**Product**
A six-axis collaborative robot arm on a relocatable cabinet that holds its controller.

**Who needs it and why**
- Small machine shops and packers who move one robot between jobs, several times a month, without a fitter.

**Volume, cost and maker**
- 300 stations a year.
- Works cost up to €25,000; tooling for all made parts up to €100,000.
- We assemble and test in house. Suppliers cover casting in sand and dies, machining, gear cutting, grinding, sheet metal, welding, extrusion, moulding, coating, rubber, electronics and cable work.

**Performance**
- Payload 10 kg at the flange, gripper included.
- Reach 1,200 mm to the wrist centre.
- Half a turn about the base, stretched out and fully loaded, within 3 s.
- Repeatability 0.1 mm.
- Stops on touching a person; no single fault may disable this (ISO 10218-1).
- Holds its position when power fails.

**Station**
- Stands free, unanchored, and never tips.
- Floor space up to 950 x 950 mm; mass up to 300 kg.
- Arm's mounting face 850 to 1,100 mm above the floor.
- Its working side stands close against a machine or bench.

**Environment**
- Coolant spray and washing: arm IP67, controller IP54.

**Must fit**
- Pallet jack: 540 mm over the forks, each 160 mm wide, 85 mm high when lowered.
- Our stock controller: 590 wide, 427 deep plus a 66 mm handle, 490 high, 70 kg, door to the front, 400 V three-phase, 1 kVA.
- Customers' grippers: four M6 on a 63 mm circle and a 6 mm pin 34 mm from the centre.
- Customers' existing arm mounts: four M12 on a 195 mm square, two 8 mm dowels at ±(67.5, 97.5) mm.

## Design

**What the shoulder has to hold**

The worst static case is the arm stretched out level with 10 kg on it. I split the reach into a 700 mm lower arm and a 500 mm forearm; the flange lies 170 mm past the wrist centre. The payload gives 10 x 9.81 x 1.37 = 134 Nm at the shoulder. I budget 32 kg of links beyond it, centred about 0.77 m out, for another 242 Nm. So the shoulder, axis L, holds about 375 Nm. The elbow, U, holds 66 Nm of payload and about 63 Nm of links, say 130 Nm.

The forearm roll, R, is less obvious. The wrist sits 162 mm to the side, so with the hand turned level the payload hangs √(162² + 170²) = 235 mm off the roll axis. That is 23 Nm, and the wrist's own weight brings it near 40 Nm.

**Six drives in three housings**

Repeatability of 0.1 mm at this reach rules out gears with backlash, so every joint gets a strain wave gear. Each drive is a hollow cartridge: frameless motor, gear, crossed roller bearing, brake and encoder on one axis. Two cartridges stand at right angles in each of three round housings.

One cartridge size throughout would be simplest. But the bought pieces of the shoulder's size weigh about 5.5 kg a set, against 1.35 kg for the smallest. Two of the large ones in the wrist add 8.3 kg at 1.2 m, or 98 Nm, and L would need at least 473 Nm. Six separate sizes would add two more sets of parts, though one small size can serve R, B and T. I settle on four sizes on two sizes of shaft.

Continuous torque is motor x ratio x 0.8, or the gear's own rating if that is lower:

- L: 3.2 x 160 x 0.8 = 409 Nm, against 375.
- U: 140 Nm, set by the gear, against 130.
- R: 0.48 x 120 x 0.8 = 46 Nm, against 40. At the 100:1 of the wrist joints it would have 38 and fail.
- B and T, the wrist bend and flange: 38 Nm. B holds about 20.
- S, the base: 281 Nm, which only accelerates.

Each brake, times its gear, must hold the load without overloading the gear. On L that is 3.2 x 161 = 515 Nm, between the 375 Nm load and the gear's 647 Nm peak.

The lower arm stands 190 mm beside axis S, so the forearm folds past it. A fork round the elbow would be stiffer, but would block that.

**Feeling a touch**

Motor current would be the cheap way to detect contact, but gear friction hides a light touch. I put a torque sensor between each gear and the next link: a thin tube of 7075-T6 with two separate strain gauge bridges, each with its own lead and converter. The two channels must agree, or the arm stops.

On S the tube is 90 mm across and 2.5 mm thick. At 281 Nm its shear is 281,000 / (2π x 43.75² x 2.5) = 9 MPa, enough for a clean signal. It also carries the arm's tilting moment, so its roots are rounded. It stays bare, because anodising would cut its fatigue strength from about 155 to 100 MPa. At L's full peak of 647 Nm the roots would see 145 MPa, which is too near 155 where a crack drops the arm. A thicker tube would cost signal, so the amplifier holds L to 515 Nm, as much as its brake: 145 x 515 / 647 = 115 MPa. That leaves 140 Nm to accelerate the stretched arm.

**Castings to spare the tooling budget**

Base, housings, lower arm, forearm and the domed covers are sand-cast A356, milled at the joints. Dies for pieces as large as the lower arm would soon use up the €100,000. Milling the lower arm from solid starts with over 50 kg of block for a link of under 10 kg. Its cast tube has a 6 mm wall and sees about 7 MPa at the shoulder end, so stiffness and casting decide the wall, not strength. Rings, shafts, sensors and motor housings are turned. The only injection mould is a one-cavity aluminium tool for the ABS shells that hide the forearm's bolts.

**Keeping coolant out and cables in**

Each joint has a large lip seal in the mouth of the next link, running on the output bearing's ground outside. Covers seat metal to metal and squeeze a narrow silicone gasket in a recess.

The harness runs through the hollow shafts inside plastic guide tubes with 20 and 16 mm bores. At the base the cables fill about 40 % of the bore. They are tied on both sides of each joint, so the length between takes the twist and no plug feels it.

**A cabinet that does not tip**

The controller could stand directly under the arm. Half its depth then puts the cabinet's wall at least 214 mm behind axis S, and the customer loses that much reach into the machine. I stand the arm on a column at the working end, with the controller in front of it. The wall is then 119 mm from the axis; only the low rails and the feet run on, to 162 mm at most. The controller also becomes ballast, which keeps most dead weight out of the 300 kg.

The price is that the rear feet stand only 113 mm behind the axis. Stretched out over them at rest, arm and payload tip with 375 − 68 x 9.81 x 0.113 = 300 Nm. The controller alone resists with 70 x 9.81 x 0.473 = 325 Nm, and the whole cabinet with an estimated 755 Nm. Against a stop on the brakes alone after a mains failure, which tips with an estimated 640 Nm, that would be a factor of only 1.18. So three steel bars of 9.2 kg, each 70 x 30 x 560 mm, are bolted on the front tube below the controller's door, 0.65 m ahead of the rear feet. They add 27.6 x 9.81 x 0.65 = 176 Nm, which makes 931. With the arm upright, full torque on L would still lift the front feet, because the arm then also pushes sideways 1,245 mm above the floor. So the controller works out the tipping moment of each move and stop, and slows it to stay under 600 Nm. One fault in the controller could still tip the station, so the safety unit sums the same moment from its own copy of the joints' positions, and stops the arm above 600 Nm. For faster work the feet have anchor holes.

The column is 150 x 150 x 5 mm tube. Taken alone, without the frame that braces its top, it tilts about 0.13 mrad under 375 Nm, or 0.18 mm at the outstretched tool. A 100 mm tube of the same wall would give 0.65 mm.

The rest of the frame is welded from S235 tube and plate. The front posts stand 6 mm clear of the controller on each side, so it slides in from the front. Only the arm's plate needs accurate faces; I machine that 17 mm plate by itself and bolt it on, so the welded frame never goes on a mill. Most panels are 1.9 mm sheet, laser-cut and folded without tools of their own.

The foot brackets leave 91 mm underneath, with countersunk screws so that the forks find a flat face. Their legs are 652 mm apart, for 540 mm of forks.

**Putting it together**

Frame, feet, steel bars and controller come first, as ballast. Cartridges are built and run in on the bench, then slid into their housings. Base and shoulder are joined on the bench, since the base closes from below, and are then bolted to the cabinet. The arm grows outward from there, with the harness fed and earthed link by link. Covers and panels go on last. For service, each housing opens by one cover, the base by two side windows, and the encoders' battery sits behind a hatch in the forearm.

**Against the brief**

- Reach: met; 700 + 500 = 1,200 mm.
- Payload: not shown yet. With the payload centred at the flange, every joint's continuous torque is above its static load, but L's by only 9 % and U's by 8 %, on estimated link weights. Before release the links must be weighed and these sums redone; a joint that falls short needs lighter links or a stronger drive. Each 10 mm that the payload's centre lies beyond the flange takes up to 1 Nm of R's 6 Nm margin.
- Half turn: met by calculation, with nobody within reach. I cap the tool at 2 m/s, or 1.46 rad/s at full stretch. With about 43 kg m² on S, ramps included, it takes 2.4 s.
- Repeatability and IP67: to be tested. The controller is bought to IP54.
- Contact stop: missed. At 2 m/s the arm stops too late: even at the 484 Nm peak of S's gear, the stretched tool runs on 1.37 x 43 x 1.46² / (2 x 484) = 0.13 m after a touch. Safety scanners on the cabinet must slow the arm while anyone is within reach, to a speed set by measured contact forces; they add cost. Still to be worked out are the arm's stopping time, how far out the scanners must then see someone walking in, where they stand clear of spray and see past the machine, and whether the stock controller takes their signals. Nor is it shown that no single fault disables the stop: the sensors have two channels, but safety unit, amplifiers and brakes still need a fault analysis.
- Holding without power: met; every brake exceeds its joint's static load: L 515 Nm against 375, U 194 against 130, R 97 against 40, B 81 against 20.
- Standing free: to be tested. At rest it holds, with 931 Nm against 300. Moves rely on the controller's limit, a factor of 931 / 600 = 1.55, and a brake-only stop after a mains failure tips with an estimated 640 Nm, which is closer: 931 / 640 = 1.45. The test must also show that the safety unit stops a faulty move soon enough.
- Floor space: met; 802 x 832 mm over handle, rails and feet.
- Close to a machine: met; the cabinet's wall stands 119 mm from the arm's axis, and the rails near the floor reach 162 mm.
- Mass: to be weighed; 58 + 70 + 138 = 266 kg budgeted, with the steel bars. Adding up the pieces gives nearer 286 kg. Those weights are partly estimates, and the scanners come on top.
- Mounting face: met, at 970 mm.
- Pallet jack: met, with 6 mm over the lowered forks, so rough floors need care.
- Moving without a fitter: open. How the user sets and checks the scanners' fields at each new place is still to be worked out.
- Gripper, arm mount and controller: met; the flange has four M6 on 63 mm and the pin's hole at 34 mm, the base its 195 mm square and both dowel holes, and the posts stand 602 mm apart for the controller's 590.
- Supply: 400 V fits. At the 2 m/s cap, lifting the stretched arm takes 375 x 1.46 = 548 W before losses and acceleration; whether 1 kVA covers fast lifts is to be tested.
- Cost: not costed, neither the €25,000 a station nor the €100,000 of tooling; suppliers' prices for both are needed first. Sand castings, shared shaft sizes, welded tube and folded sheet serve it.

Weak spots that stay open: there are no hard stops; the safety unit limits travel and keeps the arm off its cabinet. Its limits must be proven against single faults, or stops added. No air hose runs through the arm; customers have yet to be asked whether they need one.

The model below still lacks the scanners. No station goes out until they are in.

design.py (build123d, millimetres) builds the pieces and their assembly, and ends with product, the parts list, where each made piece names the folder of its shop programs. Its other words: bodies: what moves as one, the first standing still; joins: how the copies of a body hold; joints: a tree, each at 0 in the pose drawn; couples: gears, screws, belts and cables; cables: drawn only; order: each copy with the way it comes from, and how far; show: about six seconds of the product at work; yearly: how many are made in a year; spec: the ratings, loads, sizes and flows of such a product; drives: what moves each axis; tools: tool points with their payload; unit: two parts of one bought reducer or screw. Part 1 of 4:

FILE: design.py
"""Six-axis collaborative arm (10 kg, 1,200 mm) on a relocatable pedestal that houses its controller.

The axes are S (base), L (shoulder), U (elbow), R (forearm roll), B (wrist bend) and T (flange). Each of the three round
housings holds two hollow drive cartridges at right angles; each cartridge's torque sensor carries a link.
"""

import math
from collections import defaultdict
from dataclasses import dataclass
from functools import cache

from build123d import *


class Sizes:
    """A named group of sizes."""

    def __init__(self, **sizes):
        self.__dict__.update(sizes)


# ---------------------------------------------------------------- axes
BASE_Z = 970  # the arm's mounting face, sunk below the pedestal's top
SHOULDER_HEIGHT = 275
LOWER_ARM = 700
LOWER_ARM_OFFSET = 190
FOREARM = 500
WRIST_OFFSET = 162
FLANGE_REACH = 170
LEAN = 25.5  # lower arm, forward of upright
DROP = 62.5  # forearm, below level
HAND_TURN = 30  # the button section, about its axis
PAYLOAD = 10

# ---------------------------------------------------------------- fits and small parts
PITCH = {3: 0.5, 4: 0.7, 5: 0.8, 6: 1.0, 8: 1.25, 10: 1.5, 12: 1.75, 16: 2.0}
CLEAR = {3: 3.4, 4: 4.5, 5: 5.5, 6: 6.6, 8: 9.0, 10: 11.0, 12: 14.0}
CAP_HEADS = {3: (5.5, 2.5), 4: (7, 3), 5: (8.5, 4), 6: (10, 5), 8: (13, 6), 10: (16, 8), 12: (18, 10)}  # head, key
WASHERS = {5: (10, 1), 6: (12, 1.6), 8: (16, 1.6)}  # captive on the hub screws, ISO 10673: outside, thickness
LEAD_IN = 0.5
PILOT_PLAY = 0.04  # on the diameter, taken off the spigot; bonded seats have the same
CASTING_PLAY = 0.06  # likewise, in the milled bores of the castings
TUBE_PRESS, NOSE_PRESS = 0.05, 0.035  # on the diameter: added to the guide tube under its knurl, and to the ground shaft
BEARING_PRESS, BEARING_PLAY = 0.01, 0.02  # k5 on the shaft; H7 in the seat, with retaining compound
DOWEL_PRESS, DOWEL_PLAY = 0.02, 0.03  # reamed under and over size
SEAM = 1  # between links that turn on each other
GASKET, GASKET_GAP, LAND = 1.0, 0.8, 2  # as cut; the depth of its recess; the metal round that, which the screws draw down
GASKET_PLAY = 0.3
GASKET_WIDTH, GASKET_BLEND = 3, 1  # of the sealing band and its eyes; the radius where they meet
SOCKET_THREAD, SOCKET_PITCH = 16, 1.5  # round sockets, wrist lamp and resume switch
SOCKET_LENGTH = 9

# ---------------------------------------------------------------- drive cartridges
# z runs outward from the housing's joint face. Gear sizes, ball bearings, circlips and small seals are from catalogues;
# motors, gears' rims, brakes, encoders, output bearings and large seals are bought to the maker's drawing. Masses are estimates.
BRIM, DIAPHRAGM, BEARING_WIDTH, SHAFT_SEAL_WIDTH, REAR_WALL = 4, 0.6, 7, 4, 9
REGISTER, GEAR_PLAY = 1.2, 0.02  # the spigots that centre the flexspline and the output bearing: height, and play on the diameter
BRAKE_LENGTH, ENCODER_LENGTH, ENCODER_D, TAIL_SPIGOT = 12, 6, 64, 1.5
TAIL_COVER, BUSH_LENGTH, BUSH_PLAY = 5, 3.5, 0.3  # the cover, and the bore in it that steadies the guide tube
BUSH_FLOAT = 1.2  # behind the guide tube's end, which grows into it as the motor warms
ROLLER_SEAL = Sizes(depth=1.5, width=2.5, case=0.6)  # the output bearing's own lip seal: its recess in the outer ring, and its wall
PILOT_HEIGHT, SENSOR_LIP = 3, 2
GAUGE = Sizes(angles=(45, 135, 225, 315), leads=(225, 315), width=3.6, length=8, foil=0.15, patch=0.4)  # each bridge has its own lead
GROOVE_ROOT = 1.5  # radius in the corners of the groove behind a sensor's tube
TRACK_RELIEF = 0.2  # on the diameter: a fast seal's track lies so far under the press seat behind it, which the same seal allows
SHAFT_CONE = Sizes(length=2, short=0.5, shoulder=0.55, nose=0.8)  # lead-ins, long and short; the generator's shoulder; the drop at the end
SEAL_CONE, CAST_ROOM = 15, 2.5  # the slope that leads a large seal onto its track, and the room round that track in a link
RING_NUT = Sizes(pitch=0.75, thickness=3, wall=4, pin=2, run_out=1)
HUB_NOSE = Sizes(over=3.5, length=4, clear=0.4)  # the brake hub's nose, which reaches the rear bearing's inner ring
MOTOR_SOCKET = Sizes(angle=90, width=10, depth=7, corner=1.6, length=17, sunk=2, flange=13, barb=0.4)  # 2 x 3 poles, 3 mm pitch
ARM_LUG, FRAME_LUG = Sizes(screw=4, thickness=0.8, length=10), Sizes(screw=6, thickness=1.7, length=20)  # earth lugs
TONGUE, TIE_WIDTH = 5, 3.6  # the guide tube ends so far past the link's web, and the tail cover so far past its board
SADDLE = Sizes(depth=1.6, groove=4, lip=1)  # each tongue is cut back to a shallow saddle, with a groove for the tie and a lip behind it
BOARD = Sizes(d=64, hole=26, thickness=1.6, posts=28, plugs=23, gauges=20, plug_height=7.3, lead_height=6, notch=26)
BUTTON_BOARD = Sizes(d=58, hole=18, posts=24.5, plugs=16.5, wires=19.5, gauges=20)
POSTS, BRAKE_SCREWS = (30, 150, 270), (0, 120, 240)
JOINT_PLUGS = {"in": 0, "line": 52, "aux": 128, "out": 180, "encoder": 238}
SENSOR_PLUGS = {"in": 0, "battery": 90, "out": 180}
BUTTON_PLUG, ENCODER_LEAD, NOTCH = 180, 205, 4.8
DOWEL_ANGLE, LEAD_HOLE = 210, 4
RIM_SCREWS, SIX, EIGHT = 16, (0, 60, 120, 180, 240, 300), (0, 60, 90, 120, 180, 240, 300, 330)  # hub screws leave room for the standoffs
END_FLOAT = 0.3  # behind the rear bearing, which is bonded where the stack puts it


class Drive(Sizes):
    """One size of cartridge, with the levels of its stack worked out."""

    def __init__(self, **sizes):
        super().__init__(**sizes)
        self.brim_z = 2 * self.flange
        self.bearing_z = self.brim_z + BRIM
        self.spline_z = self.bearing_z + self.bearing_width + 1
        self.sensor_z = self.spline_z + self.spline_width
        self.link_z = self.sensor_z + self.hub_height
        self.gauge_z = (self.sensor_z + self.link_z) / 2
        self.web_z = self.link_z + self.web
        self.seal_z = self.bearing_z + 1
        self.cone_z = self.spline_z - 1 - self.cone / math.tan(math.radians(SEAL_CONE))  # where the large seal's track ends
        self.room = self.track / 2 + CAST_ROOM
        self.stator_z = self.flange - 5 - self.stator_length
        self.floor_z = self.stator_z - 2
        self.rear_z = self.floor_z - REAR_WALL
        self.hub_z = self.floor_z - BEARING_WIDTH  # the rear bearing's inner ring, which the brake's hub bears on
        self.brake_z = self.rear_z - BRAKE_LENGTH
        self.encoder_z = self.brake_z - ENCODER_LENGTH
        self.ring_z = self.encoder_z + 1 + RING_NUT.thickness
        self.board_z = self.encoder_z - TAIL_COVER
        self.tail_z = self.board_z - BOARD.thickness - TONGUE - 0.4
        self.front_bearing_z = self.flange - 3
        self.shaft_seal_z = self.front_bearing_z + BEARING_WIDTH + 1.5
        self.clip_z = self.sensor_z - 1.5
        self.boss = max(self.hub + 6, 65)


# Two families of shaft, each with its bearings, seals, encoder and tail cover; they are named for the gear sizes 32 and 25
STOUT = dict(family=32, shaft=30, nose=28, stub=28, bore=24, tube=22.5, tube_bore=20, pilot=32, ball="6806", ball_d=42, ball_split=35,
             ball_grams=26, shaft_seal=40, nose_seal=35, clip=(26.6, 1.6), clip_back=3.2, clip_grams=2.7, socket_r=38, lead_hole=6,
             tail=88, standoff=12)
SLIM = dict(family=25, shaft=25, nose=23, stub=24, bore=20, tube=18.5, tube_bore=16, pilot=28, ball="6805", ball_d=37, ball_split=29,
            ball_grams=22, shaft_seal=32, nose_seal=32, clip=(22, 1.3), clip_back=2.9, clip_grams=1.6, socket_r=26.5, lead_hole=4,
            tail=64, standoff=10)
# The sensor's hub is a thin tube (hub, skin) between a rim and a crown, both 'rim' thick; 'groove' frees it from the core inside,
# and 'root' is the fillet at its foot. The large seal runs on the diameter 'track', whose lead-in drops by 'cone'
HEAVY = Drive(**STOUT, size=40, gear="40", ratio=160, d=160, circle=149, screws=16, screw=5, long=50, short=40, flange=7, wall=12,
              can=122, stator=112, stator_bore=68, stator_length=28, track=165, cone=3.5, seal=177, seal_width=7,
              bearing_bore=108, bearing_split=135, bearing_width=23, flexspline=102, brim_bore=141, spline=130, spline_width=20,
              spline_circle=120, rim=6, rim_screw=35, hub=106, skin=1.6, groove=4.4, root=2, hub_height=20,
              hub_circle=80, hub_screw=8, hub_length=30, hub_thread=14.5, hub_angles=EIGHT, earth=(30, 210),
              dowel=6, dowel_length=16, web=16, brake=80, disc=50, cable=5,
              watts=1000, motor_torque=3.2, brake_torque=3.2, rated=409, peak=647,
              grams=Sizes(stator=1150, magnets=400, flexspline=360, spline=730, generator=620, outer=1030, inner=850, brake=340, disc=20,
                          seal=60))
LARGE = Drive(**STOUT, size=32, gear="32", ratio=160, d=142, circle=132, screws=12, screw=5, long=50, short=40, flange=7, wall=12,
              can=104, stator=95, stator_bore=58, stator_length=28, track=148, cone=3.5, seal=162, seal_width=7,
              bearing_bore=88, bearing_split=116, bearing_width=23, flexspline=82, brim_bore=122, spline=110, spline_width=16,
              spline_circle=102, rim=6, rim_screw=30, hub=90, skin=2.5, groove=3.5, root=1.5, hub_height=20,
              hub_circle=66, hub_screw=8, hub_length=35, hub_thread=14.5, hub_angles=EIGHT, earth=(41, 210),
              dowel=6, dowel_length=16, web=21, brake=80, disc=50, cable=5,
              watts=750, motor_torque=2.4, brake_torque=2.4, rated=281, peak=484,
              grams=Sizes(stator=820, magnets=260, flexspline=250, spline=520, generator=330, outer=1090, inner=790, brake=340, disc=20,
                          seal=55))
MEDIUM = Drive(**SLIM, size=25, gear="25", ratio=120, d=110, circle=102, screws=12, screw=4, long=45, short=35, flange=6, wall=10,
               can=84, stator=76, stator_bore=46, stator_length=27, track=115, cone=2.75, seal=127, seal_width=6,
               bearing_bore=68, bearing_split=90, bearing_width=20, flexspline=63, brim_bore=94, spline=85, spline_width=12,
               spline_circle=78, rim=5, rim_screw=25, hub=68, skin=1.4, groove=3.5, root=1.2, hub_height=17,
               hub_circle=49, hub_screw=6, hub_length=25, hub_thread=12, hub_angles=EIGHT, earth=(32, 210),
               dowel=5, dowel_length=12, web=13, brake=70, disc=46, cable=3.6,
               watts=400, motor_torque=1.5, brake_torque=1.6, rated=140, peak=217,
               grams=Sizes(stator=500, magnets=150, flexspline=140, spline=230, generator=150, outer=560, inner=410, brake=250, disc=16,
                           seal=32))
SMALL = Drive(**SLIM, size=20, gear="20", ratio=100, d=90, circle=82, screws=12, screw=3, long=40, short=30, flange=5, wall=10,
              can=66, stator=60, stator_bore=38, stator_length=24, track=92, cone=2.25, seal=102, seal_width=6,
              bearing_bore=54, bearing_split=73, bearing_width=17, flexspline=51, brim_bore=76, spline=70, spline_width=9,
              spline_circle=64, rim=4, rim_screw=20, hub=56, skin=1.5, groove=3.3, root=1.2, hub_height=14,
              hub_circle=39, hub_screw=5, hub_length=16, hub_thread=9, hub_angles=SIX, earth=(25, 330),
              dowel=3, dowel_length=10, web=8, brake=64, disc=42, cable=3.2,
              watts=150, motor_torque=0.48, brake_torque=0.8, rated=38, peak=107,
              grams=Sizes(stator=280, magnets=60, flexspline=95, spline=115, generator=70, outer=290, inner=240, brake=190, disc=12,
                          seal=24))
ROLL = Drive(**{**vars(SMALL), "gear": "20 slow", "ratio": 120, "rated": 46, "peak": 113})  # R also carries the wrist's own weight

# ---------------------------------------------------------------- housings and their covers
# A housing's origin is where its two axes meet. Port a faces -z and port b +y; r is the barrel, spigot the blue ring's seat.
RING_WIDTH, RIM_DEPTH, BLEND, SEAT = 10, 12, 25, 5
EAR = Sizes(r=6, inset=5.5)  # inside each rim, for the earth lug
MARK = Sizes(d=2.381, depth=1, length=10, past_ring=5)  # the zero marks: at an axis's zero, those on its two sides are in line


def port(drive, reach, r, spigot, flat, side, mark):
    """A joint face, with the plane that its cartridge stands on. flat: (angle, distance) of a flat on barrel and ring; mark: an angle."""
    plane = Plane((0, 0, -reach), (1, 0, 0), (0, 0, -1)) if side == "a" else Plane((0, reach, 0), (-1, 0, 0), (0, 1, 0))
    return Sizes(drive=drive, reach=reach, r=r, spigot=spigot, flat=flat, plane=plane,
                 mark=(flat[1] if flat and flat[0] == mark else r, mark))


def slanted(origin, tilt):
    return Plane(origin, (1, 0, 0), (0, -math.sin(math.radians(tilt)), math.cos(math.radians(tilt))))


# Covers: rim radius, height, screw circle's radius, and the scallops (from, to in degrees) that sink the screws.
# The scallops are milled, so their edges are not blended into the dome
SHOULDER_COVER = Sizes(r=106, height=67, screws=98, screw=4, scallop=19.05, wall=5, scallops=[(a, a + 45) for a in (0, 90, 180, 270)])
ELBOW_COVER = Sizes(r=96, height=61, screws=88, screw=4, scallop=19.05, wall=5, scallops=[(a, a + 60) for a in (0, 120, 240)])
WRIST_COVER = Sizes(r=82, height=100, screws=74, screw=4, scallop=15.875, wall=5,
                    scallops=[(30, 30), (90, 90), (150, 150), (210, 270), (330, 330)])
LOWER_CAP = Sizes(r=79, height=64, screws=71, screw=4, scallop=15.875, wall=5, scallops=[(a, a) for a in (45, 135, 225, 315)])
UPPER_CAP = Sizes(r=64, height=44, screws=56, screw=4, scallop=15.875, wall=5, scallops=LOWER_CAP.scallops)
FOREARM_CAP = Sizes(r=51, height=35, screws=44, screw=3, scallop=12.7, wall=4.5, scallops=LOWER_CAP.scallops)
COVER_LIP, COVER_SCREW, COVER_THREAD = 3, 12, 8
ELBOW_BOSS = Sizes(d=24, height=1.5)  # a blank boss on the crown
# The wrist cover's sections: height over its rim, from and to along the slope, half width
WRIST_ROWS = [(0, -82, 82, 82), (25, -75, 80, 79), (55, -59, 75, 69), (78, -38, 65, 54), (93, -12, 51, 34), (100, 5, 37, 16)]
WRIST_ROOM_ROWS = [(0, -64, 64, 64), (25, -62, 63, 62), (55, -50, 60, 58), (74, -33, 57, 48), (87, -11, 46, 31), (93, 6, 36, 15)]
WRIST_FACET = Sizes(at=(0, -41, 60), tilt=53)  # flat round the resume switch
LAMP_AT = 21

SHOULDER = Sizes(a=port(LARGE, 106, 95, 91.5, None, "a", 0), b=port(HEAVY, 110, 93, 89.5, None, "b", 90),
                 face=slanted((0, -30, 30), 45), bulb=107, sunk=10, wall=6, cover=SHOULDER_COVER)
ELBOW = Sizes(a=port(ROLL, 105, 68, 64.5, None, "a", 75), b=port(MEDIUM, 110, 83, 71, (90, 75), "b", 90),
              face=slanted((12, -21, 21), 45), bulb=97, sunk=12, wall=5.5, cover=ELBOW_COVER)
WRIST = Sizes(a=port(SMALL, 68, 66, None, None, "a", 90), b=port(SMALL, 103, 65, 57, (180, 61), "b", 90),
              face=slanted((0, 0, 43), 29), bulb=82.5, sunk=8, wall=5, cover=WRIST_COVER)

# ---------------------------------------------------------------- links
# A link's end: its outline (radius, z) from the joint face to the ball that closes it, and how far the cap's face lies past the ball's centre
CAP_TILT, LINK_BLEND, WEB_BLEND = 14, 8, 6
L_END = Sizes(drive=HEAVY, outline=[(93, SEAM), (93, 22), (90, 45), (81, 60), (81, 110)], past=15.5, cap=LOWER_CAP, opening=58, mark=270,
              room=[(HEAVY.room, 30), (83.5, 45), (74.5, 60)], plane=Plane((0, SHOULDER.b.reach, 0), (1, 0, 0), (0, 1, 0)))
U_END = Sizes(drive=MEDIUM, outline=[(76, SEAM), (76, 14), (68, 36), (68, 91)], past=23, cap=UPPER_CAP, opening=44, mark=180,
              room=[], plane=Plane((0, ELBOW.b.reach, LOWER_ARM), (-1, 0, 0), (0, 1, 0)))
B_END = Sizes(drive=SMALL, outline=[(62, SEAM), (62, 6), (58, 13), (54, 74)], past=18, cap=FOREARM_CAP, opening=35, mark=270,
              room=[], plane=Plane((0, WRIST.b.reach - WRIST_OFFSET, 0), (1, 0, 0), (0, 1, 0)))
LOWER_TUBE = Sizes(start=40, end=670, r0=55.5, r1=44.5, wall=6)
# The sleeve is the forearm's root. The forearm's flange is bolted to its face
SLEEVE = Sizes(r=66, lip=10, seat=64, seat_end=15, face_r=60.5, face_z=25, spigot=96.5, spigot_end=44, neck=86, bolts=113,
               screw=4, screw_length=16, screws=8, thread=11.5, keeper=Sizes(d=125.5, width=2, end=13.5),
               ring=(93, 2), groove=Sizes(d=93.5, width=2.65, end=41))
ROOT = Sizes(flange=6, collar=52.3, collar_end=70, bore=45.5)  # the forearm's end; collar and bore are radii, and the collar is milled
SHELL = Sizes(outline=[(66, 10.3), (65.4, 15), (63.6, 28), (62.8, 36), (55.4, 58), (54.6, 68)], wall=1.8, seam=90, gap=0.3,
              screw=(57.2, 43), floor=3, recess=6.2, clear=3.2, pilot=2.3, pilot_depth=9, boss=5.6, draft=0.3)
FOREARM_TOP = FOREARM - ELBOW.a.reach - SLEEVE.face_z
FOREARM_ROWS = [(25, 33, 42), (170, 41, 46), (FOREARM - ELBOW.a.reach - SHELL.outline[-1][1], 52, 52)]  # z from axis B, half widths
FOREARM_WALL = 5
HATCH = Sizes(y=30, z=240, length=90, floor=10, window=(36, 50), recess=(62, 84, 10), screws=(52, 70), seat=4, screw_length=10,
              hollow=9)  # on the lower arm's side
BATTERY = Sizes(d=14.5, length=25, axis=9.5, wall=2)  # a half-AA cell on the back of the hatch
HAND = Sizes(outline=[(65, SEAM), (65, 5), (58.5, 17), (56.5, 25), (56.5, 84), (48, 93.5)], pocket=60, flats=54.5, flats_from=17,
             buttons=(50, 90, 130), socket=10, button_z=58, button=19, button_depth=8, wire_z=65, wire=3,
             guard=(28, 3))  # the first button is sunk in a guard
FLANGE = Sizes(boss=80, boss_height=6, collar=90, play=0.1, sunk=3, circle=63, pin=34, recess=36, recess_depth=3, screw_r=34, dowel_r=35,
               spigot=5.5, spigot_bore=53, ring=(57, 1.5), groove=Sizes(d=57.7, width=2, end=-1.8), jacks=(90, 270),
               screws=[a + b for a in (45, 135, 225, 315) for b in (-19, 19)])
HAND_SOCKET = Sizes(flange=(36, 22), thickness=2, screws=[(-14, 0), (14, 0)])
TOOL_SOCKET = Sizes(body=16, flange=35, thickness=2.5, screws=12.5)

# ---------------------------------------------------------------- base
BASE = Sizes(square=231, corner=16, foot=14, bolts=195, dowels=(67.5, 97.5), scallop=32, r=95, room=87, waist=80, opening=152,
             rows=[(10, 226, 72), (70, 211, 90), (118, 196, 96)], plate=178, plate_depth=7, plate_screws=82.5, groove=(200, 3.175, 2),
             ring=(197.5, 2.5), washer=2.5)
BASE_PLANE = Plane((0, 0, SHOULDER_HEIGHT - SHOULDER.a.reach), (1, 0, 0), (0, 0, -1))
BOX = Sizes(x=120, width=156, height=86, z=43, window=(124, 52), recess=(146, 74, 7))
PLATE = Sizes(width=150, height=78, corner=8, thickness=4.76, screws=[(x, y) for x in (-68, 15, 68) for y in (-32, 32)],
              main=-26, main_window=(54, 36), main_screws=(63, 56), sockets=[(24, 15), (24, -14)], spare=[(50, 12)],
              air=[(44, -18), (57, -18)], jacks=[(-62.5, -35), (62.5, 35)])
# The main socket's steps, as (length, width, corner, top); its inserts, as (x, width, contact, column pitch, poles a column)
MAIN = Sizes(flange=(72, 64, 4.5, 4), collar=(66, 48, 7, 20), spigot=(61, 44, 4.5, 27), well=(53, 40, 1.5, 21), insert=35, back=12,
             power=[(-16.5, 16.5, 3, 4.8, (5, 6, 5)), (-2.5, 10, 3, 0, (6,))],
             signal=[(x, 10, 1.6, 3, (6, 5, 6)) for x in (8.5, 19.5)], row_pitch=5.5,
             peg=(-10, 15), neck=6, head=11, over_pegs=57.5)
HOOD = Sizes(top=76, stud=(-10, 33), gland=28, gland_z=58, gland_end=53, play=0.3, latch=2)
BOTTOM_PLATE = 3.04
# A cover on each side opens the base's harness while it is bolted down
SIDE_COVER = Sizes(y=116, z=40, pad=(106, 72), plate=(100, 56, 8), recess=(96, 52, 7), window=(72, 32), screws=(86, 42))

# ---------------------------------------------------------------- pedestal; its origin lies on the floor under axis S
SHEET, TRIM, BEND_R = 1.9, 1.52, 2
EDGE_BREAK = 0.3  # on the cut edges of shelf and panels, before they are coated
TOP_Z, SHELF_Z, SHELF = 1091, 968, 4.76
TOWER_Y, BAY_Y = 298, 351  # inside the side panels
REAR_X, REAR_Y, CHAMFER_X = -119, 216, -25
SLOPE_X, SHELF_X, JOG_X, BAY_X = 222, 355, 358, 434
NOSE = [(592, BAY_Y + SHEET), (601, 329), (561, 301)]  # the front corner, and the line of its return
RIVET_NUTS, RIVET_GRIP = {5: (7, 12), 6: (9, 14)}, 4  # hole and length; the thread begins below the grip
CLIP = Sizes(base=16, height=9, cable=5)  # for the lamps' and the stop button's cables
STRIP = Sizes(width=50, length=160, thickness=3.04, y=190)  # under the seam of the two top sheets
SKIRT_Z, ARM_HOLE, TOP_FLANGE, CLINCH_HOLE = 118, 204, 25, 6.4
TRIM_X, TRIM_Z, TRIM_KNEE, FASCIA_Z = 470, 791, 665, 764
TUBE, TUBE_WALL, TUBE_R, RAIL_WIDTH, POST_WIDTH = 50, 3, 5, 80, 120
FRAME_Z, FRONT_X, RAIL_END, POST_CAP = 112, 560, -162, 6.35
DECK_Z, UPPER_Z = FRAME_Z + TUBE, SHELF_Z - SHELF - TUBE / 2
RAIL_Y, UPPER_Y, POST_Y, POST_X = TOWER_Y - RAIL_WIDTH / 2, TOWER_Y - TUBE / 2, BAY_Y - TUBE / 2, FRONT_X - POST_WIDTH / 2
CROSS_X, UPPER_START = 90, 10
COLUMN = Sizes(side=150, wall=5, r=10, foot=(220, 340, 12.7), gusset=(85, 250, 6.35))
COLUMN_CAP = Sizes(back=-85, front=120, width=170, thickness=15.88, bolts=120)
ARM_PLATE = Sizes(back=-116, front=116, width=240, thickness=17, stock=19.05, counterbore=(17.5, 10.5))
CAP_Z = BASE_Z - ARM_PLATE.thickness - COLUMN_CAP.thickness
PAD = Sizes(thickness=12.7, y=258, width=88, bolts=(56, 54), screw=8, rear=148, front=100)
BRACKET = Sizes(thickness=7.94, r=15, width=100, inner=214, leg=326, tip=402.5, low=44, holes=26, corner=14, xs=(-87, 519))
FOOT = Sizes(y=378, pad=76, pad_height=16, sole=3, anchors=(26, 9), stem=16, top=98, flats=(14, 34), nut=14.8)  # the bracket stands on the nut
SUPPORT = Sizes(thickness=3.04, r=3, x=325, length=350, foot=290, web=243, inner=185, screws=270, bolts=203, pitch=270)
FLOOR_PLATE = Sizes(back=70, width=470, screws=170, slot=(50, 4), slot_x=420, slots=(-85, 138, 180), slot_pitch=10)
WEIGHT = Sizes(x=538, width=70, length=560, thickness=30, count=3, screws=230)  # steel bars on the front tube, against tipping
# Panel screws, as (x, z) on the side
FRAME_SCREWS_X, LOW_SCREW_Z, HIGH_SCREW_Z = (36, 191, 346), 127, 932
REAR_SCREWS = [(-13, z) for z in (218, 432, 644, 856, 1077)]
TOP_SCREWS = [(13, 1078), (201, 1078), (328, 975)]
POST_SCREWS = [(454, z) for z in (132, 289, 591, 892)]
RETURN, TRIM_RETURN, RETURN_SCREW = 42, 47, 32  # along the front corner's return
TRIM_SCREWS, FASCIA_SCREWS = (132, 255, 770), (806, 938)
TAB = Sizes(start=25, end=85, width=26, screws=(35, 75), out=16)
SHELF_SCREWS = [(466, -264), (385, 264), (538, -315), (538, 315)]
SPARE_HOLES = Sizes(d=4, shelf=[(550, y) for y in (-200, -150, -16, 33, 159)], fascia=(-46, 946))  # for the user's fixtures
LAMP_XY, STOP_XZ, PANEL_HOLE = (-46, 234), (48, 1020), 22.5
CONTROLLER = Sizes(back=147, door=553, front=574, width=590, z=268, height=490, plug=(-130, 600), safety=(-200, 620), mains=(200, 330))


# ---------------------------------------------------------------- features that many pieces share
def polar(r, angles):
    return [(r * math.cos(math.radians(a)), r * math.sin(math.radians(a))) for a in angles]


def spaced(count, first=0):
    return [first + 360 * k / count for k in range(count)]


def corners(x, y, at=(0, 0)):
    return [(at[0] + i * x / 2, at[1] + j * y / 2) for i in (-1, 1) for j in (-1, 1)]


def level(z, up=True):
    return Plane((0, 0, z), (1, 0, 0), (0, 0, 1 if up else -1))


def underside(spots):
    """Spots as they lie on a level that faces down."""
    return [(x, -y) for x, y in spots]


def broken(points, size=LEAD_IN):
    """A turned outline (radius, z), anticlockwise, with a lead-in on each square outside corner."""
    out = []
    for before, here, after in zip(points[-1:] + points[:-1], points, points[1:] + points[:1]):
        a, b = Vector(here) - Vector(before), Vector(after) - Vector(here)
        if a.normalized().cross(b.normalized()).Z > 0.95 and min(a.length, b.length) > 0.9 and here[0] > 0:
            c = min(size, min(a.length, b.length) / 3)
            out += [tuple(Vector(here) - a.normalized() * c)[:2], tuple(Vector(here) + b.normalized() * c)[:2]]
        else:
            out.append(here)
    return out


def half_section(points, plane=Plane.XY):
    """The sketch of an outline (radius, z) beside the plane's axis."""
    with BuildSketch(Plane(plane.origin, plane.x_dir, -plane.y_dir)) as sketch:
        with BuildLine():
            Polyline(*points, close=True)
        make_face()
    return sketch.sketch


def turn(points, plane=Plane.XY, mode=Mode.ADD):
    revolve(half_section(points, plane), Axis(plane.origin, plane.z_dir), mode=mode)


def band(inner, outer, z0, z1):
    """The outline of a plain ring, by its diameters."""
    return [(inner / 2, z0), (outer / 2, z0), (outer / 2, z1), (inner / 2, z1)]


def block(plane, x, y, z, mode=Mode.ADD):
    """A box between the limits x, y and z of a plane."""
    with Locations(plane.location * Pos(sum(x) / 2, sum(y) / 2, sum(z) / 2)):
        Box(abs(x[1] - x[0]), abs(y[1] - y[0]), abs(z[1] - z[0]), mode=mode)


@dataclass
class Holes:
    """Like holes that enter a plane from its upper side. kind: drill, tap or ream. depth is that of the thread in a blind tapped hole."""

    plane: Plane
    spots: list
    d: float
    depth: float
    kind: str = "drill"
    blind: bool = False
    pitch: float = 0
    sink: float = 0  # countersink's diameter

    @property
    def lead(self):
        return self.pitch or PITCH[self.d]

    @property
    def core(self):
        return round(self.d - self.lead + 0.001, 1)

    @property
    def drilled(self):
        return self.depth + (2 * self.lead if self.kind == "tap" and self.blind else 0)

    def places(self, z=0):
        return [self.plane.location * Pos(x, y, z) for x, y in self.spots]


def pierce(*groups):
    for holes in groups:
        r = holes.d / 2
        outline = [(0, 1), (holes.sink / 2, 1), (holes.sink / 2, 0), (r, r - holes.sink / 2)] if holes.sink else [(0, 1), (r, 1)]
        outline.append((r, -holes.depth))
        if holes.drilled > holes.depth:
            outline += [(holes.core / 2, -holes.depth), (holes.core / 2, -holes.drilled)]
        with BuildPart() as tool:
            turn(outline + [(0, -holes.drilled)])
        with Locations(*holes.places()):
            add(tool.part, mode=Mode.SUBTRACT)


def creases(solid):
    """The edges along which two curved faces of a casting meet in a hollow."""
    faces, found = [f for f in solid.faces() if f.geom_type != GeomType.PLANE], []
    for edge in solid.edges():
        pair = [f for f in faces if any(edge.is_same(e) for e in f.edges())]
        if len(pair) == 2 and pair[0].normal_at(edge @ 0.5).dot(pair[1].normal_at(edge @ 0.5)) < 0.9999:
            found.append(edge)
    return found


def rings(part, z, *diameters):
    """A turned part's round edges of these diameters at one level."""
    return [e for e in part.edges().filter_by(GeomType.CIRCLE)
            if abs(e.arc_center.Z - z) < 0.01 and any(abs(2 * e.radius - d) < 0.01 for d in diameters)]


def barrel(outline, plane, seam=90):
    """A body of revolution along an outline (radius, z), closed by a half ball at its last point."""
    (r, z), way = outline[-1], math.copysign(1, outline[-1][1] - outline[0][1])
    across = plane * Rot(0, 0, seam)
    with BuildPart() as part:
        with BuildSketch(Plane(plane.origin, Plane(across).x_dir, -Plane(across).y_dir)):
            with BuildLine():
                if len(outline) > 2:
                    FilletPolyline(*outline, radius=12)
                else:
                    Line(*outline)
                RadiusArc((r, z), (0, z + way * r), -way * r)
                Polyline((0, z + way * r), (0, outline[0][1]), outline[0])
            make_face()
        revolve(axis=Axis(plane.origin, plane.z_dir))
    return part.part


# ---------------------------------------------------------------- drive cartridge: made pieces
def long_screws(s):
    """All but four of the bolt circle's screws go into the casting."""
    return polar(s.circle / 2, [a for a in spaced(s.screws) if a % 90])


def short_screws(s):
    """Those four hold the cartridge together."""
    return polar(s.circle / 2, spaced(4))


def port_dowel(s):
    """Where the dowel that clocks a cartridge stands, and how deep it is in the casting."""
    return polar(s.circle / 2, [180 / s.screws]), s.dowel_length - s.flange + 0.5


def socket_spot(s):
    return polar(s.socket_r, [MOTOR_SOCKET.angle])


def motor_housing_outline(s):
    seat, can, stator = (s.ball_d + BEARING_PLAY) / 2, (s.can - CASTING_PLAY) / 2, s.stator / 2
    shoulder, spigot, end = s.floor_z - BEARING_WIDTH - END_FLOAT, (s.ball_d + 4 - PILOT_PLAY) / 2, s.rear_z - TAIL_SPIGOT
    return broken([(seat - 2, end), (spigot, end), (spigot, s.rear_z), (can - 0.5, s.rear_z), (can - 0.5, -s.wall), (can, -s.wall + 1),
                   (can, 0), (s.d / 2, 0), (s.d / 2, s.flange), (stator, s.flange),
                   (stator, s.stator_z), (stator - 1.5, s.stator_z), (stator - 1.5, s.floor_z), (seat, s.floor_z), (seat, shoulder),
                   (seat - 2, shoulder)])


def motor_housing_holes(s):
    rear, through = level(s.rear_z, False), s.stator_z - s.rear_z
    return [Holes(level(s.flange), long_screws(s), CLEAR[s.screw], s.flange),
            Holes(level(s.flange), short_screws(s), s.screw, s.flange, "tap"),
            Holes(level(s.flange), port_dowel(s)[0], s.dowel + DOWEL_PLAY, s.flange, "ream"),
            Holes(rear, underside(polar(s.brake / 2 - 4, BRAKE_SCREWS)), 3, through, "tap"),
            Holes(rear, underside(socket_spot(s)), s.lead_hole, through)]


def make_motor_housing(s):
    """The cup that holds the stator and the rear bearing. It is piloted in the casting, and pilots the brake."""
    with BuildPart() as part:
        turn(motor_housing_outline(s))
        pierce(*motor_housing_holes(s))
    return part.part


def adapter_outline(s):
    spigot, seat, seal = (s.stator - PILOT_PLAY) / 2, (s.ball_d + BEARING_PLAY) / 2, s.shaft_seal / 2
    hub, shoulder, top = seat + 5, s.front_bearing_z + BEARING_WIDTH, s.shaft_seal_z + SHAFT_SEAL_WIDTH
    neck, register = min(seat - 2, seal - 1), (s.brim_bore - GEAR_PLAY) / 2
    return broken([(seat, s.front_bearing_z), (spigot, s.front_bearing_z), (spigot, s.flange), (s.d / 2, s.flange), (s.d / 2, s.brim_z),
                   (register, s.brim_z), (register, s.brim_z + REGISTER), (hub, s.brim_z + REGISTER), (hub, top), (seal, top),
                   (seal, s.shaft_seal_z), (neck, s.shaft_seal_z), (neck, shoulder), (seat, shoulder)])


def adapter_holes(s):
    return [Holes(level(s.brim_z), long_screws(s) + short_screws(s), CLEAR[s.screw], s.flange)]


def make_adapter(s):
    """Closes the motor, carries the front bearing and the grease seal, and centres the flexspline by its thick boss."""
    with BuildPart() as part:
        turn(adapter_outline(s))
        pierce(*adapter_holes(s))
    return part.part


def shaft_flat(s):
    """The flat that drives the brake's hub and the encoder's ring: its distance from the axis."""
    return s.stub / 2 - 0.8


def shaft_profiles(s):
    """What is ground ahead of the rotor: the front bearing's seat with its seal's track, and the wave generator's with its seal's.

    Bearing and generator pass over the tracks without touching them, and each seat and each track has a cone before it."""
    c, seat, nose = SHAFT_CONE, (s.shaft + BEARING_PRESS) / 2, (s.nose + NOSE_PRESS) / 2
    track, nose_track = (s.shaft - TRACK_RELIEF) / 2, (s.nose - TRACK_RELIEF) / 2
    behind, shoulder, end = s.front_bearing_z + BEARING_WIDTH, s.spline_z + 1, s.sensor_z + 5
    return ([(seat, s.front_bearing_z), (seat, behind), (track, behind + c.short), (track, shoulder - c.length),
             (s.nose / 2 + c.shoulder, shoulder)],
            [(nose, shoulder), (nose, s.clip_z - c.short), (nose_track, s.clip_z), (nose_track, end - c.length), (nose_track - c.nose, end)])


def shaft_outline(s, stock=0):
    ground, rear = [(r + stock, z) for profile in shaft_profiles(s) for r, z in profile], s.encoder_z + 0.8
    stub, collar, (seat, _), (_, end) = (s.stub - PILOT_PLAY) / 2, (s.shaft + 3 - PILOT_PLAY) / 2, ground[0], ground[-1]
    return broken([(s.bore / 2, rear), (stub - LEAD_IN, rear), (stub, rear + LEAD_IN), (stub, s.hub_z - SHAFT_CONE.length), (seat, s.hub_z),
                   (seat, s.floor_z), (collar, s.floor_z), (collar, s.floor_z + 2), (collar + 2, s.floor_z + 2),
                   (collar + 2, s.stator_z + 3), (collar, s.stator_z + 3), (collar, s.front_bearing_z), *ground,
                   (s.bore / 2 + 0.2, end), (s.bore / 2, end - 0.2)], 0.3)


def flat_end(s):
    """The flat, and the plain bore of the brake's hub, end so far short of the rear bearing that they clear its lead-in."""
    return s.hub_z - SHAFT_CONE.length - 0.5


def make_rotor_shaft(s):
    """Its seals' tracks are induction hardened to 52 HRC. Its tail has a fine thread for the ring nut."""
    groove, width = s.clip
    with BuildPart() as part:
        turn(shaft_outline(s))
        turn(band(groove, s.shaft, s.clip_z, s.clip_z + width), mode=Mode.SUBTRACT)  # DIN 471
        block(Plane.XY, (shaft_flat(s), s.shaft), (-s.shaft, s.shaft), (s.encoder_z, flat_end(s) + 0.3), Mode.SUBTRACT)
    return part.part


def ring_nut_outline(s):
    return broken(band(s.stub, s.stub + 2 * RING_NUT.wall, -RING_NUT.thickness, 0), 0.3)


def ring_nut_holes(s):
    """For a pin wrench."""
    return Holes(Plane.XY, polar((s.stub + RING_NUT.wall) / 2, spaced(2, 90)), RING_NUT.pin, RING_NUT.thickness)


def make_ring_nut(s):
    """Clamps the encoder's ring, the brake's hub and the rear bearing against the shaft's collar. z = 0 bears on the ring."""
    with BuildPart() as part:
        turn(ring_nut_outline(s))
        pierce(ring_nut_holes(s))
    return part.part


def sensor_outline(s):
    z, rim, pilot = s.sensor_z, s.spline / 2 + 2.5, (s.pilot - PILOT_PLAY) / 2
    relief, seal, nose, lip = s.hub / 2 - s.skin, s.nose_seal / 2, s.nose / 2 + 1, (s.spline + PILOT_PLAY) / 2
    return broken([(s.tube / 2, z + 5.5), (nose, z + 5.5), (nose, z + 4.5), (seal, z + 4.5), (seal, z + 0.5), (relief, z + 0.5),
                   (relief, z), (lip, z), (lip, z - SENSOR_LIP), (rim, z - SENSOR_LIP),
                   (rim, z + s.rim), (s.hub / 2, z + s.rim), (s.hub / 2, s.link_z), (pilot, s.link_z), (pilot, s.link_z + PILOT_HEIGHT),
                   (s.tube / 2, s.link_z + PILOT_HEIGHT)])


def sensor_groove(s):
    """Inner and outer diameter of the groove behind the tube, and the level of its floor."""
    return s.hub - 2 * (s.skin + s.groove), s.hub - 2 * s.skin, s.link_z - s.rim


def hub_screws(s):
    return polar(s.hub_circle / 2, s.hub_angles)


def rim_screws(s):
    return polar(s.spline_circle / 2, spaced(RIM_SCREWS, 180 / RIM_SCREWS))


def sensor_holes(s):
    return [Holes(level(s.sensor_z + s.rim), rim_screws(s), CLEAR[s.screw], s.rim),
            Holes(level(s.link_z), hub_screws(s), s.hub_screw, s.hub_thread, "tap", True),
            Holes(level(s.link_z), polar(s.hub_circle / 2, [DOWEL_ANGLE]), s.dowel - DOWEL_PRESS, s.dowel_length / 2, "ream", True)]


def arc_slots(r, arcs, width, z):
    """A sketch of slots along a circle; one that ends where it starts is round."""
    with BuildSketch(level(z)) as sketch:
        for start, end in arcs:
            if end > start:
                SlotArc(Edge.make_circle(r, start_angle=start, end_angle=end), width)
            else:
                with Locations(*polar(r, [start])):
                    Circle(width / 2)
    return sketch.sketch


def make_torque_sensor(s):
    """Its rim is screwed to the gear's output, its core to the link; all the torque passes the thin tube between them.

    At rated torque the tube's shear is 5 to 15 MPa, which gives 0.2 to 0.6 mV/V. The tube also carries the tilting moment, so both its
    roots are rounded: with the arm stretched and loaded they see 50 to 80 MPa on S and R, and on S up to 115 at L's limit of 515 Nm.
    It is sealed in the joint and left bare, since bare 7075 bears 155 MPa for life and anodised only 100."""
    inner, outer, floor = sensor_groove(s)
    with BuildPart() as part:
        turn(sensor_outline(s))
        turn(band(inner, outer, s.sensor_z, floor), mode=Mode.SUBTRACT)
        fillet(rings(part, s.sensor_z + s.rim, s.hub), s.root)
        fillet(rings(part, floor, inner, outer), GROOVE_ROOT)
        pierce(*sensor_holes(s))
    return part.part


def guide_tube_outline(s):
    top, seat, r = s.link_z + PILOT_HEIGHT, (s.tube + TUBE_PRESS) / 2, (s.tube - BUSH_PLAY) / 2
    head, end = s.tube / 2 + SADDLE.lip, s.encoder_z - BUSH_LENGTH + BUSH_FLOAT
    return broken([(s.tube_bore / 2, end), (r, end), (r, s.sensor_z + 5.5), (seat, s.sensor_z + 6.5),
                   (seat, top), (head + 1, top), (head + 1, top + 2),
                   (head, top + 2), (head, s.web_z + TONGUE), (s.tube_bore / 2, s.web_z + TONGUE)], 0.3)


def saddle_y(s):
    """A tongue lies toward -y, and keeps only what is below this."""
    return SADDLE.depth - s.tube_bore / 2


def tie_z(end, outward):
    """The middle of the tie's groove in a tongue that ends at the level given."""
    return end - outward * (SADDLE.lip + SADDLE.groove / 2)


def cut_tongue(s, end, outward):
    """The groove for the tie, and the cut that lets the tie close on the cables."""
    middle, half = tie_z(end, outward), SADDLE.groove / 2
    turn(band(s.tube, s.tube + 4, middle - half, middle + half), mode=Mode.SUBTRACT)
    block(Plane.XY, (-s.tube, s.tube), (saddle_y(s), s.tube), (end - outward * (TONGUE + 1), end), Mode.SUBTRACT)


def make_guide_tube(s):
    """Keeps the harness off the spinning shaft. Its head is pressed into the sensor, and its tail turns in the tail cover."""
    with BuildPart() as part:
        turn(guide_tube_outline(s))
        cut_tongue(s, s.web_z + TONGUE, 1)
    return part.part


def tail_cover_outline(s):
    """z = 0 is the encoder's back."""
    spigot, bush, bore, end = (s.shaft + 12 - 2 * PILOT_PLAY) / 2, s.tube / 2, s.tube_bore / 2, s.tail_z - s.encoder_z
    return broken([(bore, end), (bush + SADDLE.lip, end), (bush + SADDLE.lip, -TAIL_COVER), (s.tail / 2, -TAIL_COVER), (s.tail / 2, 0),
                   (spigot, 0), (spigot, TAIL_SPIGOT), (spigot - 1.5, TAIL_SPIGOT), (spigot - 1.5, 0), (bush, 0), (bush, -BUSH_LENGTH),
                   (bore, -BUSH_LENGTH)], 0.3)


def tail_cover_holes():
    return Holes(Plane.XY, polar(BOARD.posts, POSTS), CLEAR[3], TAIL_COVER)


def notch(inner, angle, width=NOTCH):
    """A round-ended slot from the radius 'inner' out past a rim, in the sketch at hand."""
    with Locations(Rot(0, 0, angle) * Pos(inner + 20, 0)):
        SlotOverall(40, width, mode=Mode.SUBTRACT)


def make_tail_cover(s):
    """Shuts the encoder, steadies the guide tube, carries the board and the motor's socket, and ends in a tongue for the harness's tie."""
    m = MOTOR_SOCKET
    with BuildPart() as part:
        turn(tail_cover_outline(s))
        with BuildSketch():
            Circle(s.tail)
            notch(BOARD.notch, ENCODER_LEAD)
            with Locations(*socket_spot(s)):
                RectangleRounded(m.width, m.depth, m.corner, mode=Mode.SUBTRACT)
        extrude(amount=20, both=True, mode=Mode.INTERSECT)
        cut_tongue(s, s.tail_z - s.encoder_z, -1)
        pierce(tail_cover_holes())
    return part.part


def make_board(size, leads, socket=False):
    """A round board with the harness through its middle. Notches pass the leads at the angles given, and the motor's socket."""
    with BuildPart() as part:
        with BuildSketch():
            Circle(size.d / 2)
            Circle(size.hole / 2, mode=Mode.SUBTRACT)
            with Locations(*polar(size.posts, POSTS)):
                Circle(1.6, mode=Mode.SUBTRACT)
            for angle in leads:
                notch(BOARD.notch, angle)
            if socket:
                with Locations((0, SMALL.socket_r - MOTOR_SOCKET.depth / 2 - 0.5 + 10)):
                    RectangleRounded(MOTOR_SOCKET.flange + 2, 20, 1.5, mode=Mode.SUBTRACT)
        extrude(amount=BOARD.thickness)
    return part.part


def make_joint_board():
    """It lies face down, so its angles are mirrored."""
    return make_board(BOARD, [180 - ENCODER_LEAD], True)


def make_sensor_board():
    return make_board(BOARD, GAUGE.leads)


def make_button_board():
    return make_board(BUTTON_BOARD, [*GAUGE.leads, *HAND.buttons, HAND.socket])


# ---------------------------------------------------------------- drive cartridge: bought pieces
def make_ring(inner, outer, z0, z1):
    with BuildPart() as part:
        turn(broken(band(inner, outer, z0, z1), 0.3))
    return part.part


def make_stator(s):
    """A laminated stack between potted end windings."""
    z0, z1, r, bore = s.stator_z, s.stator_z + s.stator_length, (s.stator - PILOT_PLAY) / 2, s.stator_bore / 2
    with BuildPart() as part:
        turn(broken([(bore + 2, z0), (r, z0), (r, z1 - 3), (r - 2, z1 - 3), (r - 2, z1), (bore + 2, z1), (bore + 2, z1 - 3), (bore, z1 - 3),
                     (bore, z0 + 3), (bore + 2, z0 + 3)]))
    return part.part


def make_magnet_ring(s):
    return make_ring(s.shaft + 3, s.stator_bore - 1, s.stator_z + 3, s.stator_z + s.stator_length - 3)


def make_ball_inner(s):
    """A ball bearing is drawn as its two rings, without balls or shields"""
    return make_ring(s.shaft, s.ball_split - 0.2, 0, BEARING_WIDTH)


def make_ball_outer(s):
    return make_ring(s.ball_split + 0.2, s.ball_d, 0, BEARING_WIDTH)


def make_lip_seal(shaft, outer, width, relief=0):
    """A rotary shaft seal: a case with one lip, drawn as it lies on its track."""
    a, b = (shaft - relief) / 2, outer / 2
    with BuildPart() as part:
        turn([(a + 0.8, 0), (b - 0.4, 0), (b, 0.4), (b, width - 0.4), (b - 0.4, width), (b - 1, width), (b - 1, 1.2), (a + 1.2, 1.2),
              (a + 1.2, width - 0.5), (a + 0.5, width - 0.5), (a, width - 1.2), (a, width - 1.8)])
    return part.part

def make_flexspline(s):
    """The hat: a thin tube on a diaphragm, which is free on both sides, and a thick boss round that. Its teeth are not drawn."""
    r, boss, low = s.flexspline / 2, s.brim_bore / 2, s.brim_z + (BRIM - DIAPHRAGM) / 2
    with BuildPart() as part:
        turn([(r - 0.8, low + 0.5), (r - 0.3, low), (boss, low), (boss, s.brim_z), (s.d / 2, s.brim_z), (s.d / 2, s.bearing_z),
              (boss, s.bearing_z), (boss, low + DIAPHRAGM), (r, low + DIAPHRAGM), (r, s.sensor_z - 1), (r - 0.8, s.sensor_z - 1)])
        pierce(Holes(level(s.bearing_z), long_screws(s) + short_screws(s), CLEAR[s.screw], BRIM))
    return part.part


def make_circular_spline(s):
    with BuildPart() as part:
        turn(broken(band(s.flexspline + 0.2, s.spline, s.spline_z, s.sensor_z), 0.3))
        pierce(Holes(level(s.sensor_z), rim_screws(s), CLEAR[s.screw], s.spline_width))
    return part.part


def make_wave_generator(s):
    return make_ring(s.nose, s.flexspline - 1.8, s.spline_z + 1, s.clip_z)


def make_circlip(s):
    """DIN 471: it tapers from its back to two eyes for the pliers."""
    groove, width = s.clip
    eyes = [(groove / 2 + 1.6, y) for y in (-2.8, 2.8)]
    with BuildPart() as part:
        with BuildSketch():
            with Locations((-0.25 * s.clip_back, 0)):
                Circle(groove / 2 + 0.75 * s.clip_back)
            with Locations(*eyes):
                Circle(2)
                Circle(0.8, mode=Mode.SUBTRACT)
            Circle(groove / 2, mode=Mode.SUBTRACT)
            with Locations((groove / 2, 0)):
                Rectangle(10, 2, mode=Mode.SUBTRACT)
        extrude(amount=width - 0.1)
    return part.part


def make_roller_outer(s):
    """Its spigot centres it in the flexspline's boss. Its hard, ground outside is the large seal's track, behind a cone to DIN 3760."""
    bore, spigot, low = (s.bearing_split + 0.1) / 2, (s.brim_bore - GEAR_PLAY) / 2, s.bearing_z - REGISTER
    with BuildPart() as part:
        turn(broken([(bore, low), (spigot, low), (spigot, s.bearing_z), (s.track / 2, s.bearing_z), (s.track / 2, s.cone_z),
                     (s.track / 2 - s.cone, s.spline_z - 1), (bore, s.spline_z - 1)], 0.3))
        turn(roller_track(s, 0.1), mode=Mode.SUBTRACT)
        turn(band(0, s.bearing_split + 2 * ROLLER_SEAL.depth, s.spline_z - 1 - ROLLER_SEAL.width, s.spline_z - 1), mode=Mode.SUBTRACT)
        pierce(Holes(level(s.spline_z - 1), long_screws(s) + short_screws(s), CLEAR[s.screw], s.bearing_width))
    return part.part


def make_roller_seal(s):
    """Closes the gap between the output bearing's rings. Its lip points at the grease, and is drawn as it lies on the inner ring."""
    rim, seat, top, wall = (s.bearing_split - 0.1) / 2, s.bearing_split / 2 + ROLLER_SEAL.depth, s.spline_z - 1, ROLLER_SEAL.case
    low = top - ROLLER_SEAL.width
    with BuildPart() as part:
        turn([(seat, top), (seat, low), (seat - wall, low), (seat - wall, top - 1), (rim, low + 0.3), (rim, low + 0.3 + wall), (rim + wall, top)])
    return part.part


def roller_track(s, play):
    """The ring that the crossed rollers sweep; it is drawn with the inner ring."""
    r, z, half = s.bearing_split / 2, s.bearing_z + s.bearing_width / 2, s.screw / 2 + play
    return [(r - half, z), (r, z - half), (r + half, z), (r, z + half)]


def roller_threads(s):
    return Holes(level(s.spline_z), rim_screws(s), s.screw, s.rim_screw - s.rim - s.spline_width + 2, "tap")


def make_roller_inner(s):
    """Its lip centres the circular spline."""
    bore, rim, lip, top = s.bearing_bore / 2, (s.bearing_split - 0.1) / 2, (s.spline + GEAR_PLAY) / 2, s.spline_z + SENSOR_LIP
    with BuildPart() as part:
        turn(broken([(bore, s.bearing_z + 1), (rim, s.bearing_z + 1), (rim, top), (lip, top), (lip, s.spline_z), (bore, s.spline_z)]))
        turn(roller_track(s, 0))
        pierce(roller_threads(s))
    return part.part


def brake_threads(s):
    return Holes(level(s.brake_z, False), underside(polar(BOARD.posts, POSTS)), 3, 9, "tap")


def make_brake(s):
    """Magnet body, armature and pressure plate of a spring-applied brake, round the room of its disc. A groove passes the motor's leads."""
    screws = underside(polar(s.brake / 2 - 4, BRAKE_SCREWS))
    with BuildPart() as part:
        with BuildSketch(level(s.brake_z)):
            Circle(s.brake / 2)
            Circle((s.shaft + 9) / 2, mode=Mode.SUBTRACT)
            notch(s.socket_r - s.lead_hole / 2, MOTOR_SOCKET.angle, s.lead_hole)
        extrude(amount=BRAKE_LENGTH)
        turn(band(0, s.disc + 1, s.rear_z - 5.2, s.rear_z - 2.8), mode=Mode.SUBTRACT)
        turn(band(0, s.ball_d + 4, s.rear_z - TAIL_SPIGOT - 0.2, s.rear_z), mode=Mode.SUBTRACT)  # on the motor housing's spigot
        turn(band(0, s.shaft + 18, s.brake_z, s.brake_z + TAIL_SPIGOT + 0.2), mode=Mode.SUBTRACT)  # for the encoder's
        pierce(Holes(level(s.brake_z, False), screws, CLEAR[3], BRAKE_LENGTH),
               Holes(level(s.brake_z, False), screws, 6.2, 3.5), brake_threads(s))
    return part.part


def keyed_bore(s, mode=Mode.SUBTRACT):
    """A bore that fits the shaft's tail and its flat, in the sketch at hand."""
    with BuildSketch() as bore:
        Circle(s.stub / 2)
        with Locations((shaft_flat(s) + GEAR_PLAY / 2 + 5, 0)):
            Rectangle(10, s.stub, mode=Mode.SUBTRACT)
    add(bore.sketch, mode=mode)


def hub_section(s, play=0):
    """The brake hub's outside, with the two flats that drive the disc."""
    with BuildSketch() as section:
        Circle((s.shaft + 7 + play) / 2)
        Rectangle(s.shaft + 4 + play, 2 * s.shaft, mode=Mode.INTERSECT)
    return section.sketch


def make_brake_hub(s):
    """z = 0 bears on the rear bearing's inner ring."""
    with BuildPart() as part:
        with BuildSketch():
            add(hub_section(s))
            keyed_bore(s)
        extrude(amount=s.brake_z + 3 - s.hub_z)
        turn(band(s.shaft + HUB_NOSE.over, 2 * s.shaft, -HUB_NOSE.length, 0), mode=Mode.SUBTRACT)
        turn(band(0, s.shaft + HUB_NOSE.clear, flat_end(s) - s.hub_z, 0), mode=Mode.SUBTRACT)
    return part.part


def make_brake_disc(s):
    """It floats along its hub."""
    with BuildPart() as part:
        with BuildSketch(level(s.rear_z - 5)):
            Circle(s.disc / 2)
            add(hub_section(s, PILOT_PLAY), mode=Mode.SUBTRACT)
        extrude(amount=2)
    return part.part


def make_encoder(s):
    """z = 0 is its back. Its spigot centres it in the brake."""
    bore, spigot, top = (s.shaft + 12) / 2, (s.shaft + 18 - PILOT_PLAY) / 2, ENCODER_LENGTH + TAIL_SPIGOT
    with BuildPart() as part:
        turn(broken([(bore, 0), (ENCODER_D / 2, 0), (ENCODER_D / 2, ENCODER_LENGTH), (spigot, ENCODER_LENGTH), (spigot, top), (bore, top)], 0.3))
        block(Plane.XY, (-6, 6), (s.socket_r - 4, s.d), (-1, top), Mode.SUBTRACT)
        pierce(Holes(level(ENCODER_LENGTH), polar(BOARD.posts, POSTS), CLEAR[3], ENCODER_LENGTH))
    return part.part


def make_encoder_ring(s):
    """z = 0 bears on the ring nut, and its sleeve on the brake's hub."""
    with BuildPart() as part:
        for d, length in ((s.shaft + 11, 2), (s.shaft + 7, s.brake_z + 3 - s.ring_z)):
            with BuildSketch():
                Circle(d / 2)
                keyed_bore(s)
            extrude(amount=length)
    return part.part


def make_motor_socket():
    """A panel socket with a latch for its plug. It snaps into the tail cover, whose inner face is at z = 0."""
    m = MOTOR_SOCKET
    with BuildPart() as part:
        with BuildSketch(level(m.sunk)):
            RectangleRounded(m.width - 0.1, m.depth - 0.1, m.corner)
        extrude(amount=-m.length)
        block(Plane.XY, (-m.flange / 2, m.flange / 2), (-2.5, 2.5), (-TAIL_COVER - 1.5, -TAIL_COVER))
        with BuildSketch(Plane.XZ):
            Polygon((-m.width / 2 - m.barb, 0), (m.width / 2 + m.barb, 0), (m.width / 2 - 0.1, m.sunk), (0.1 - m.width / 2, m.sunk), align=None)
        extrude(amount=1.5, both=True)
        block(Plane.XY, (-1.5, 1.5), (0, m.depth / 2 + 1), (m.sunk - m.length + 1, m.sunk - m.length + 3))
    return part.part


def make_gauges(s):
    """A strip round the sensor's tube. Each bridge is two rosettes that lie opposite, so that bending and side loads cancel."""
    g, bore = GAUGE, s.hub + PILOT_PLAY
    with BuildPart() as part:
        with BuildSketch():
            Circle(bore / 2 + g.patch)
            with BuildSketch(mode=Mode.INTERSECT):
                Circle(bore / 2 + g.foil)
                for angle in g.angles[:2]:
                    Rectangle(2 * bore, g.length, rotation=angle)
            Circle(bore / 2, mode=Mode.SUBTRACT)
        extrude(amount=g.width / 2, both=True)
    return part.part


# ---------------------------------------------------------------- housings
def cover_spots(cover):
    return polar(cover.screws, sorted({a for pair in cover.scallops for a in pair}))


def cover_bore(cover):
    """Radius inside a cover's rim."""
    return cover.screws - (10 if cover.screw > 3 else 8)


def cover_threads(cover, face):
    return Holes(face, cover_spots(cover), cover.screw, COVER_THREAD, "tap", True)


def cut_flat(p, wall=0):
    """The flat on a barrel, which runs out toward the bulb; where the parting crosses it, it has draft."""
    angle, distance = p.flat
    outline = [(distance, 20), (distance, -18), (p.r + 8, -44), (p.r + 30, -44), (p.r + 30, 20)]
    for draft in (-1, 1) if angle == 90 and not wall else (0,):
        side = Plane(p.plane.location * Rot(0, 0, angle + draft))
        extrude(half_section([(r - wall, z - wall) for r, z in outline], side), p.r, both=True, mode=Mode.SUBTRACT)


@cache
def housing_skin(h):
    """Two barrels blended into the bulb that carries the cover; the barrels run on past the joint faces."""
    with BuildPart() as part:
        with Locations(h.face.offset(-h.sunk).location * Rot(0, 0, 90)):
            Sphere(h.bulb)
        for p in (h.a, h.b):
            add(barrel([(p.r, 40), (p.r, -p.reach)], p.plane, 0))
        fillet(creases(part.part), BLEND)
        if h.b.flat:
            cut_flat(h.b)
    return part.part


@cache
def housing_room(h):
    """The cored room, between the two end walls and the rim."""
    with BuildPart() as part:
        with Locations(h.face.offset(-h.sunk).location * Rot(0, 0, 90)):
            Sphere(h.bulb - h.wall)
        for p in (h.a, h.b):
            r, end, wall = p.r - h.wall, (p.spigot or p.r) - 9, p.drive.wall
            add(barrel([(end, -wall), (r, -wall - 2 * (r - end)), (r, -p.reach)], p.plane, 0))
        if h.b.flat:
            cut_flat(h.b, h.wall)
        split(bisect_by=h.face.offset(-RIM_DEPTH), keep=Keep.BOTTOM)
        turn(band(0, 2 * cover_bore(h.cover), -RIM_DEPTH - 4, 30), h.face)
        with BuildSketch(h.face.offset(-RIM_DEPTH)):
            with Locations((ear_r(h) + EAR.r, 0)):
                SlotCenterToCenter(2 * EAR.r, 2 * EAR.r)
        extrude(amount=RIM_DEPTH + 30, mode=Mode.SUBTRACT)
    return part.part


def ear_r(h):
    return cover_bore(h.cover) - EAR.inset


def ear_thread(h):
    return Holes(h.face, [(ear_r(h), 0)], ARM_LUG.screw, 7, "tap", True)


def mark_spot(r, angle):
    """The centre of a zero mark, which is a round notch along a barrel of radius r."""
    return polar(r + MARK.d / 2 - MARK.depth, [angle])[0]


def cut_mark(plane, mark, z0, z1):
    turn(band(0, MARK.d, z0, z1), plane.shift_origin(plane.from_local_coords(mark_spot(*mark))), Mode.SUBTRACT)


def mark_end(p):
    """How far a housing's mark runs from the joint face."""
    return RING_WIDTH + MARK.past_ring if p.spigot else MARK.length


def port_holes(p):
    s, (spot, depth) = p.drive, port_dowel(p.drive)
    return [Holes(p.plane, long_screws(s), s.screw, s.wall, "tap"), Holes(p.plane, spot, s.dowel - DOWEL_PRESS, depth, "ream", True)]


def trim_ports(h):
    """Cuts both barrels to their joint faces and ring seats."""
    for p in (h.a, h.b):
        ring = [(p.spigot - LEAD_IN, 0), (p.spigot, -LEAD_IN), (p.spigot, -RING_WIDTH),
                (1.4 * p.r, -RING_WIDTH)] if p.spigot else [(1.7 * p.r, 0)]
        turn([(0, 0), *ring, (ring[-1][0], 50), (0, 50)], p.plane, Mode.SUBTRACT)


def make_housing(h):
    with BuildPart() as part:
        add(housing_skin(h))
        split(bisect_by=h.face, keep=Keep.BOTTOM)
        trim_ports(h)
        add(housing_room(h), mode=Mode.SUBTRACT)
        for p in (h.a, h.b):
            can = p.drive.can / 2
            turn([(0, -p.drive.wall - 1), (can, -p.drive.wall - 1), (can, -LEAD_IN), (can + LEAD_IN, 0), (0, 0)], p.plane, Mode.SUBTRACT)
            pierce(*port_holes(p))
            cut_mark(p.plane, p.mark, -mark_end(p), 0)
        pierce(cover_threads(h.cover, h.face), ear_thread(h))
    return part.part


def blue_ring_outline(p):
    return broken(band(2 * p.spigot + 2 * PILOT_PLAY, 2 * p.r, -RING_WIDTH, 0))


def make_blue_ring(p):
    with BuildPart() as part:
        turn(blue_ring_outline(p))
        if p.flat:
            block(Plane(Rot(0, 0, p.flat[0])), (p.flat[1], p.r + 1), (-p.r, p.r), (-RING_WIDTH - 1, 1), Mode.SUBTRACT)
        cut_mark(Plane.XY, p.mark, -RING_WIDTH, 0)
    return part.part
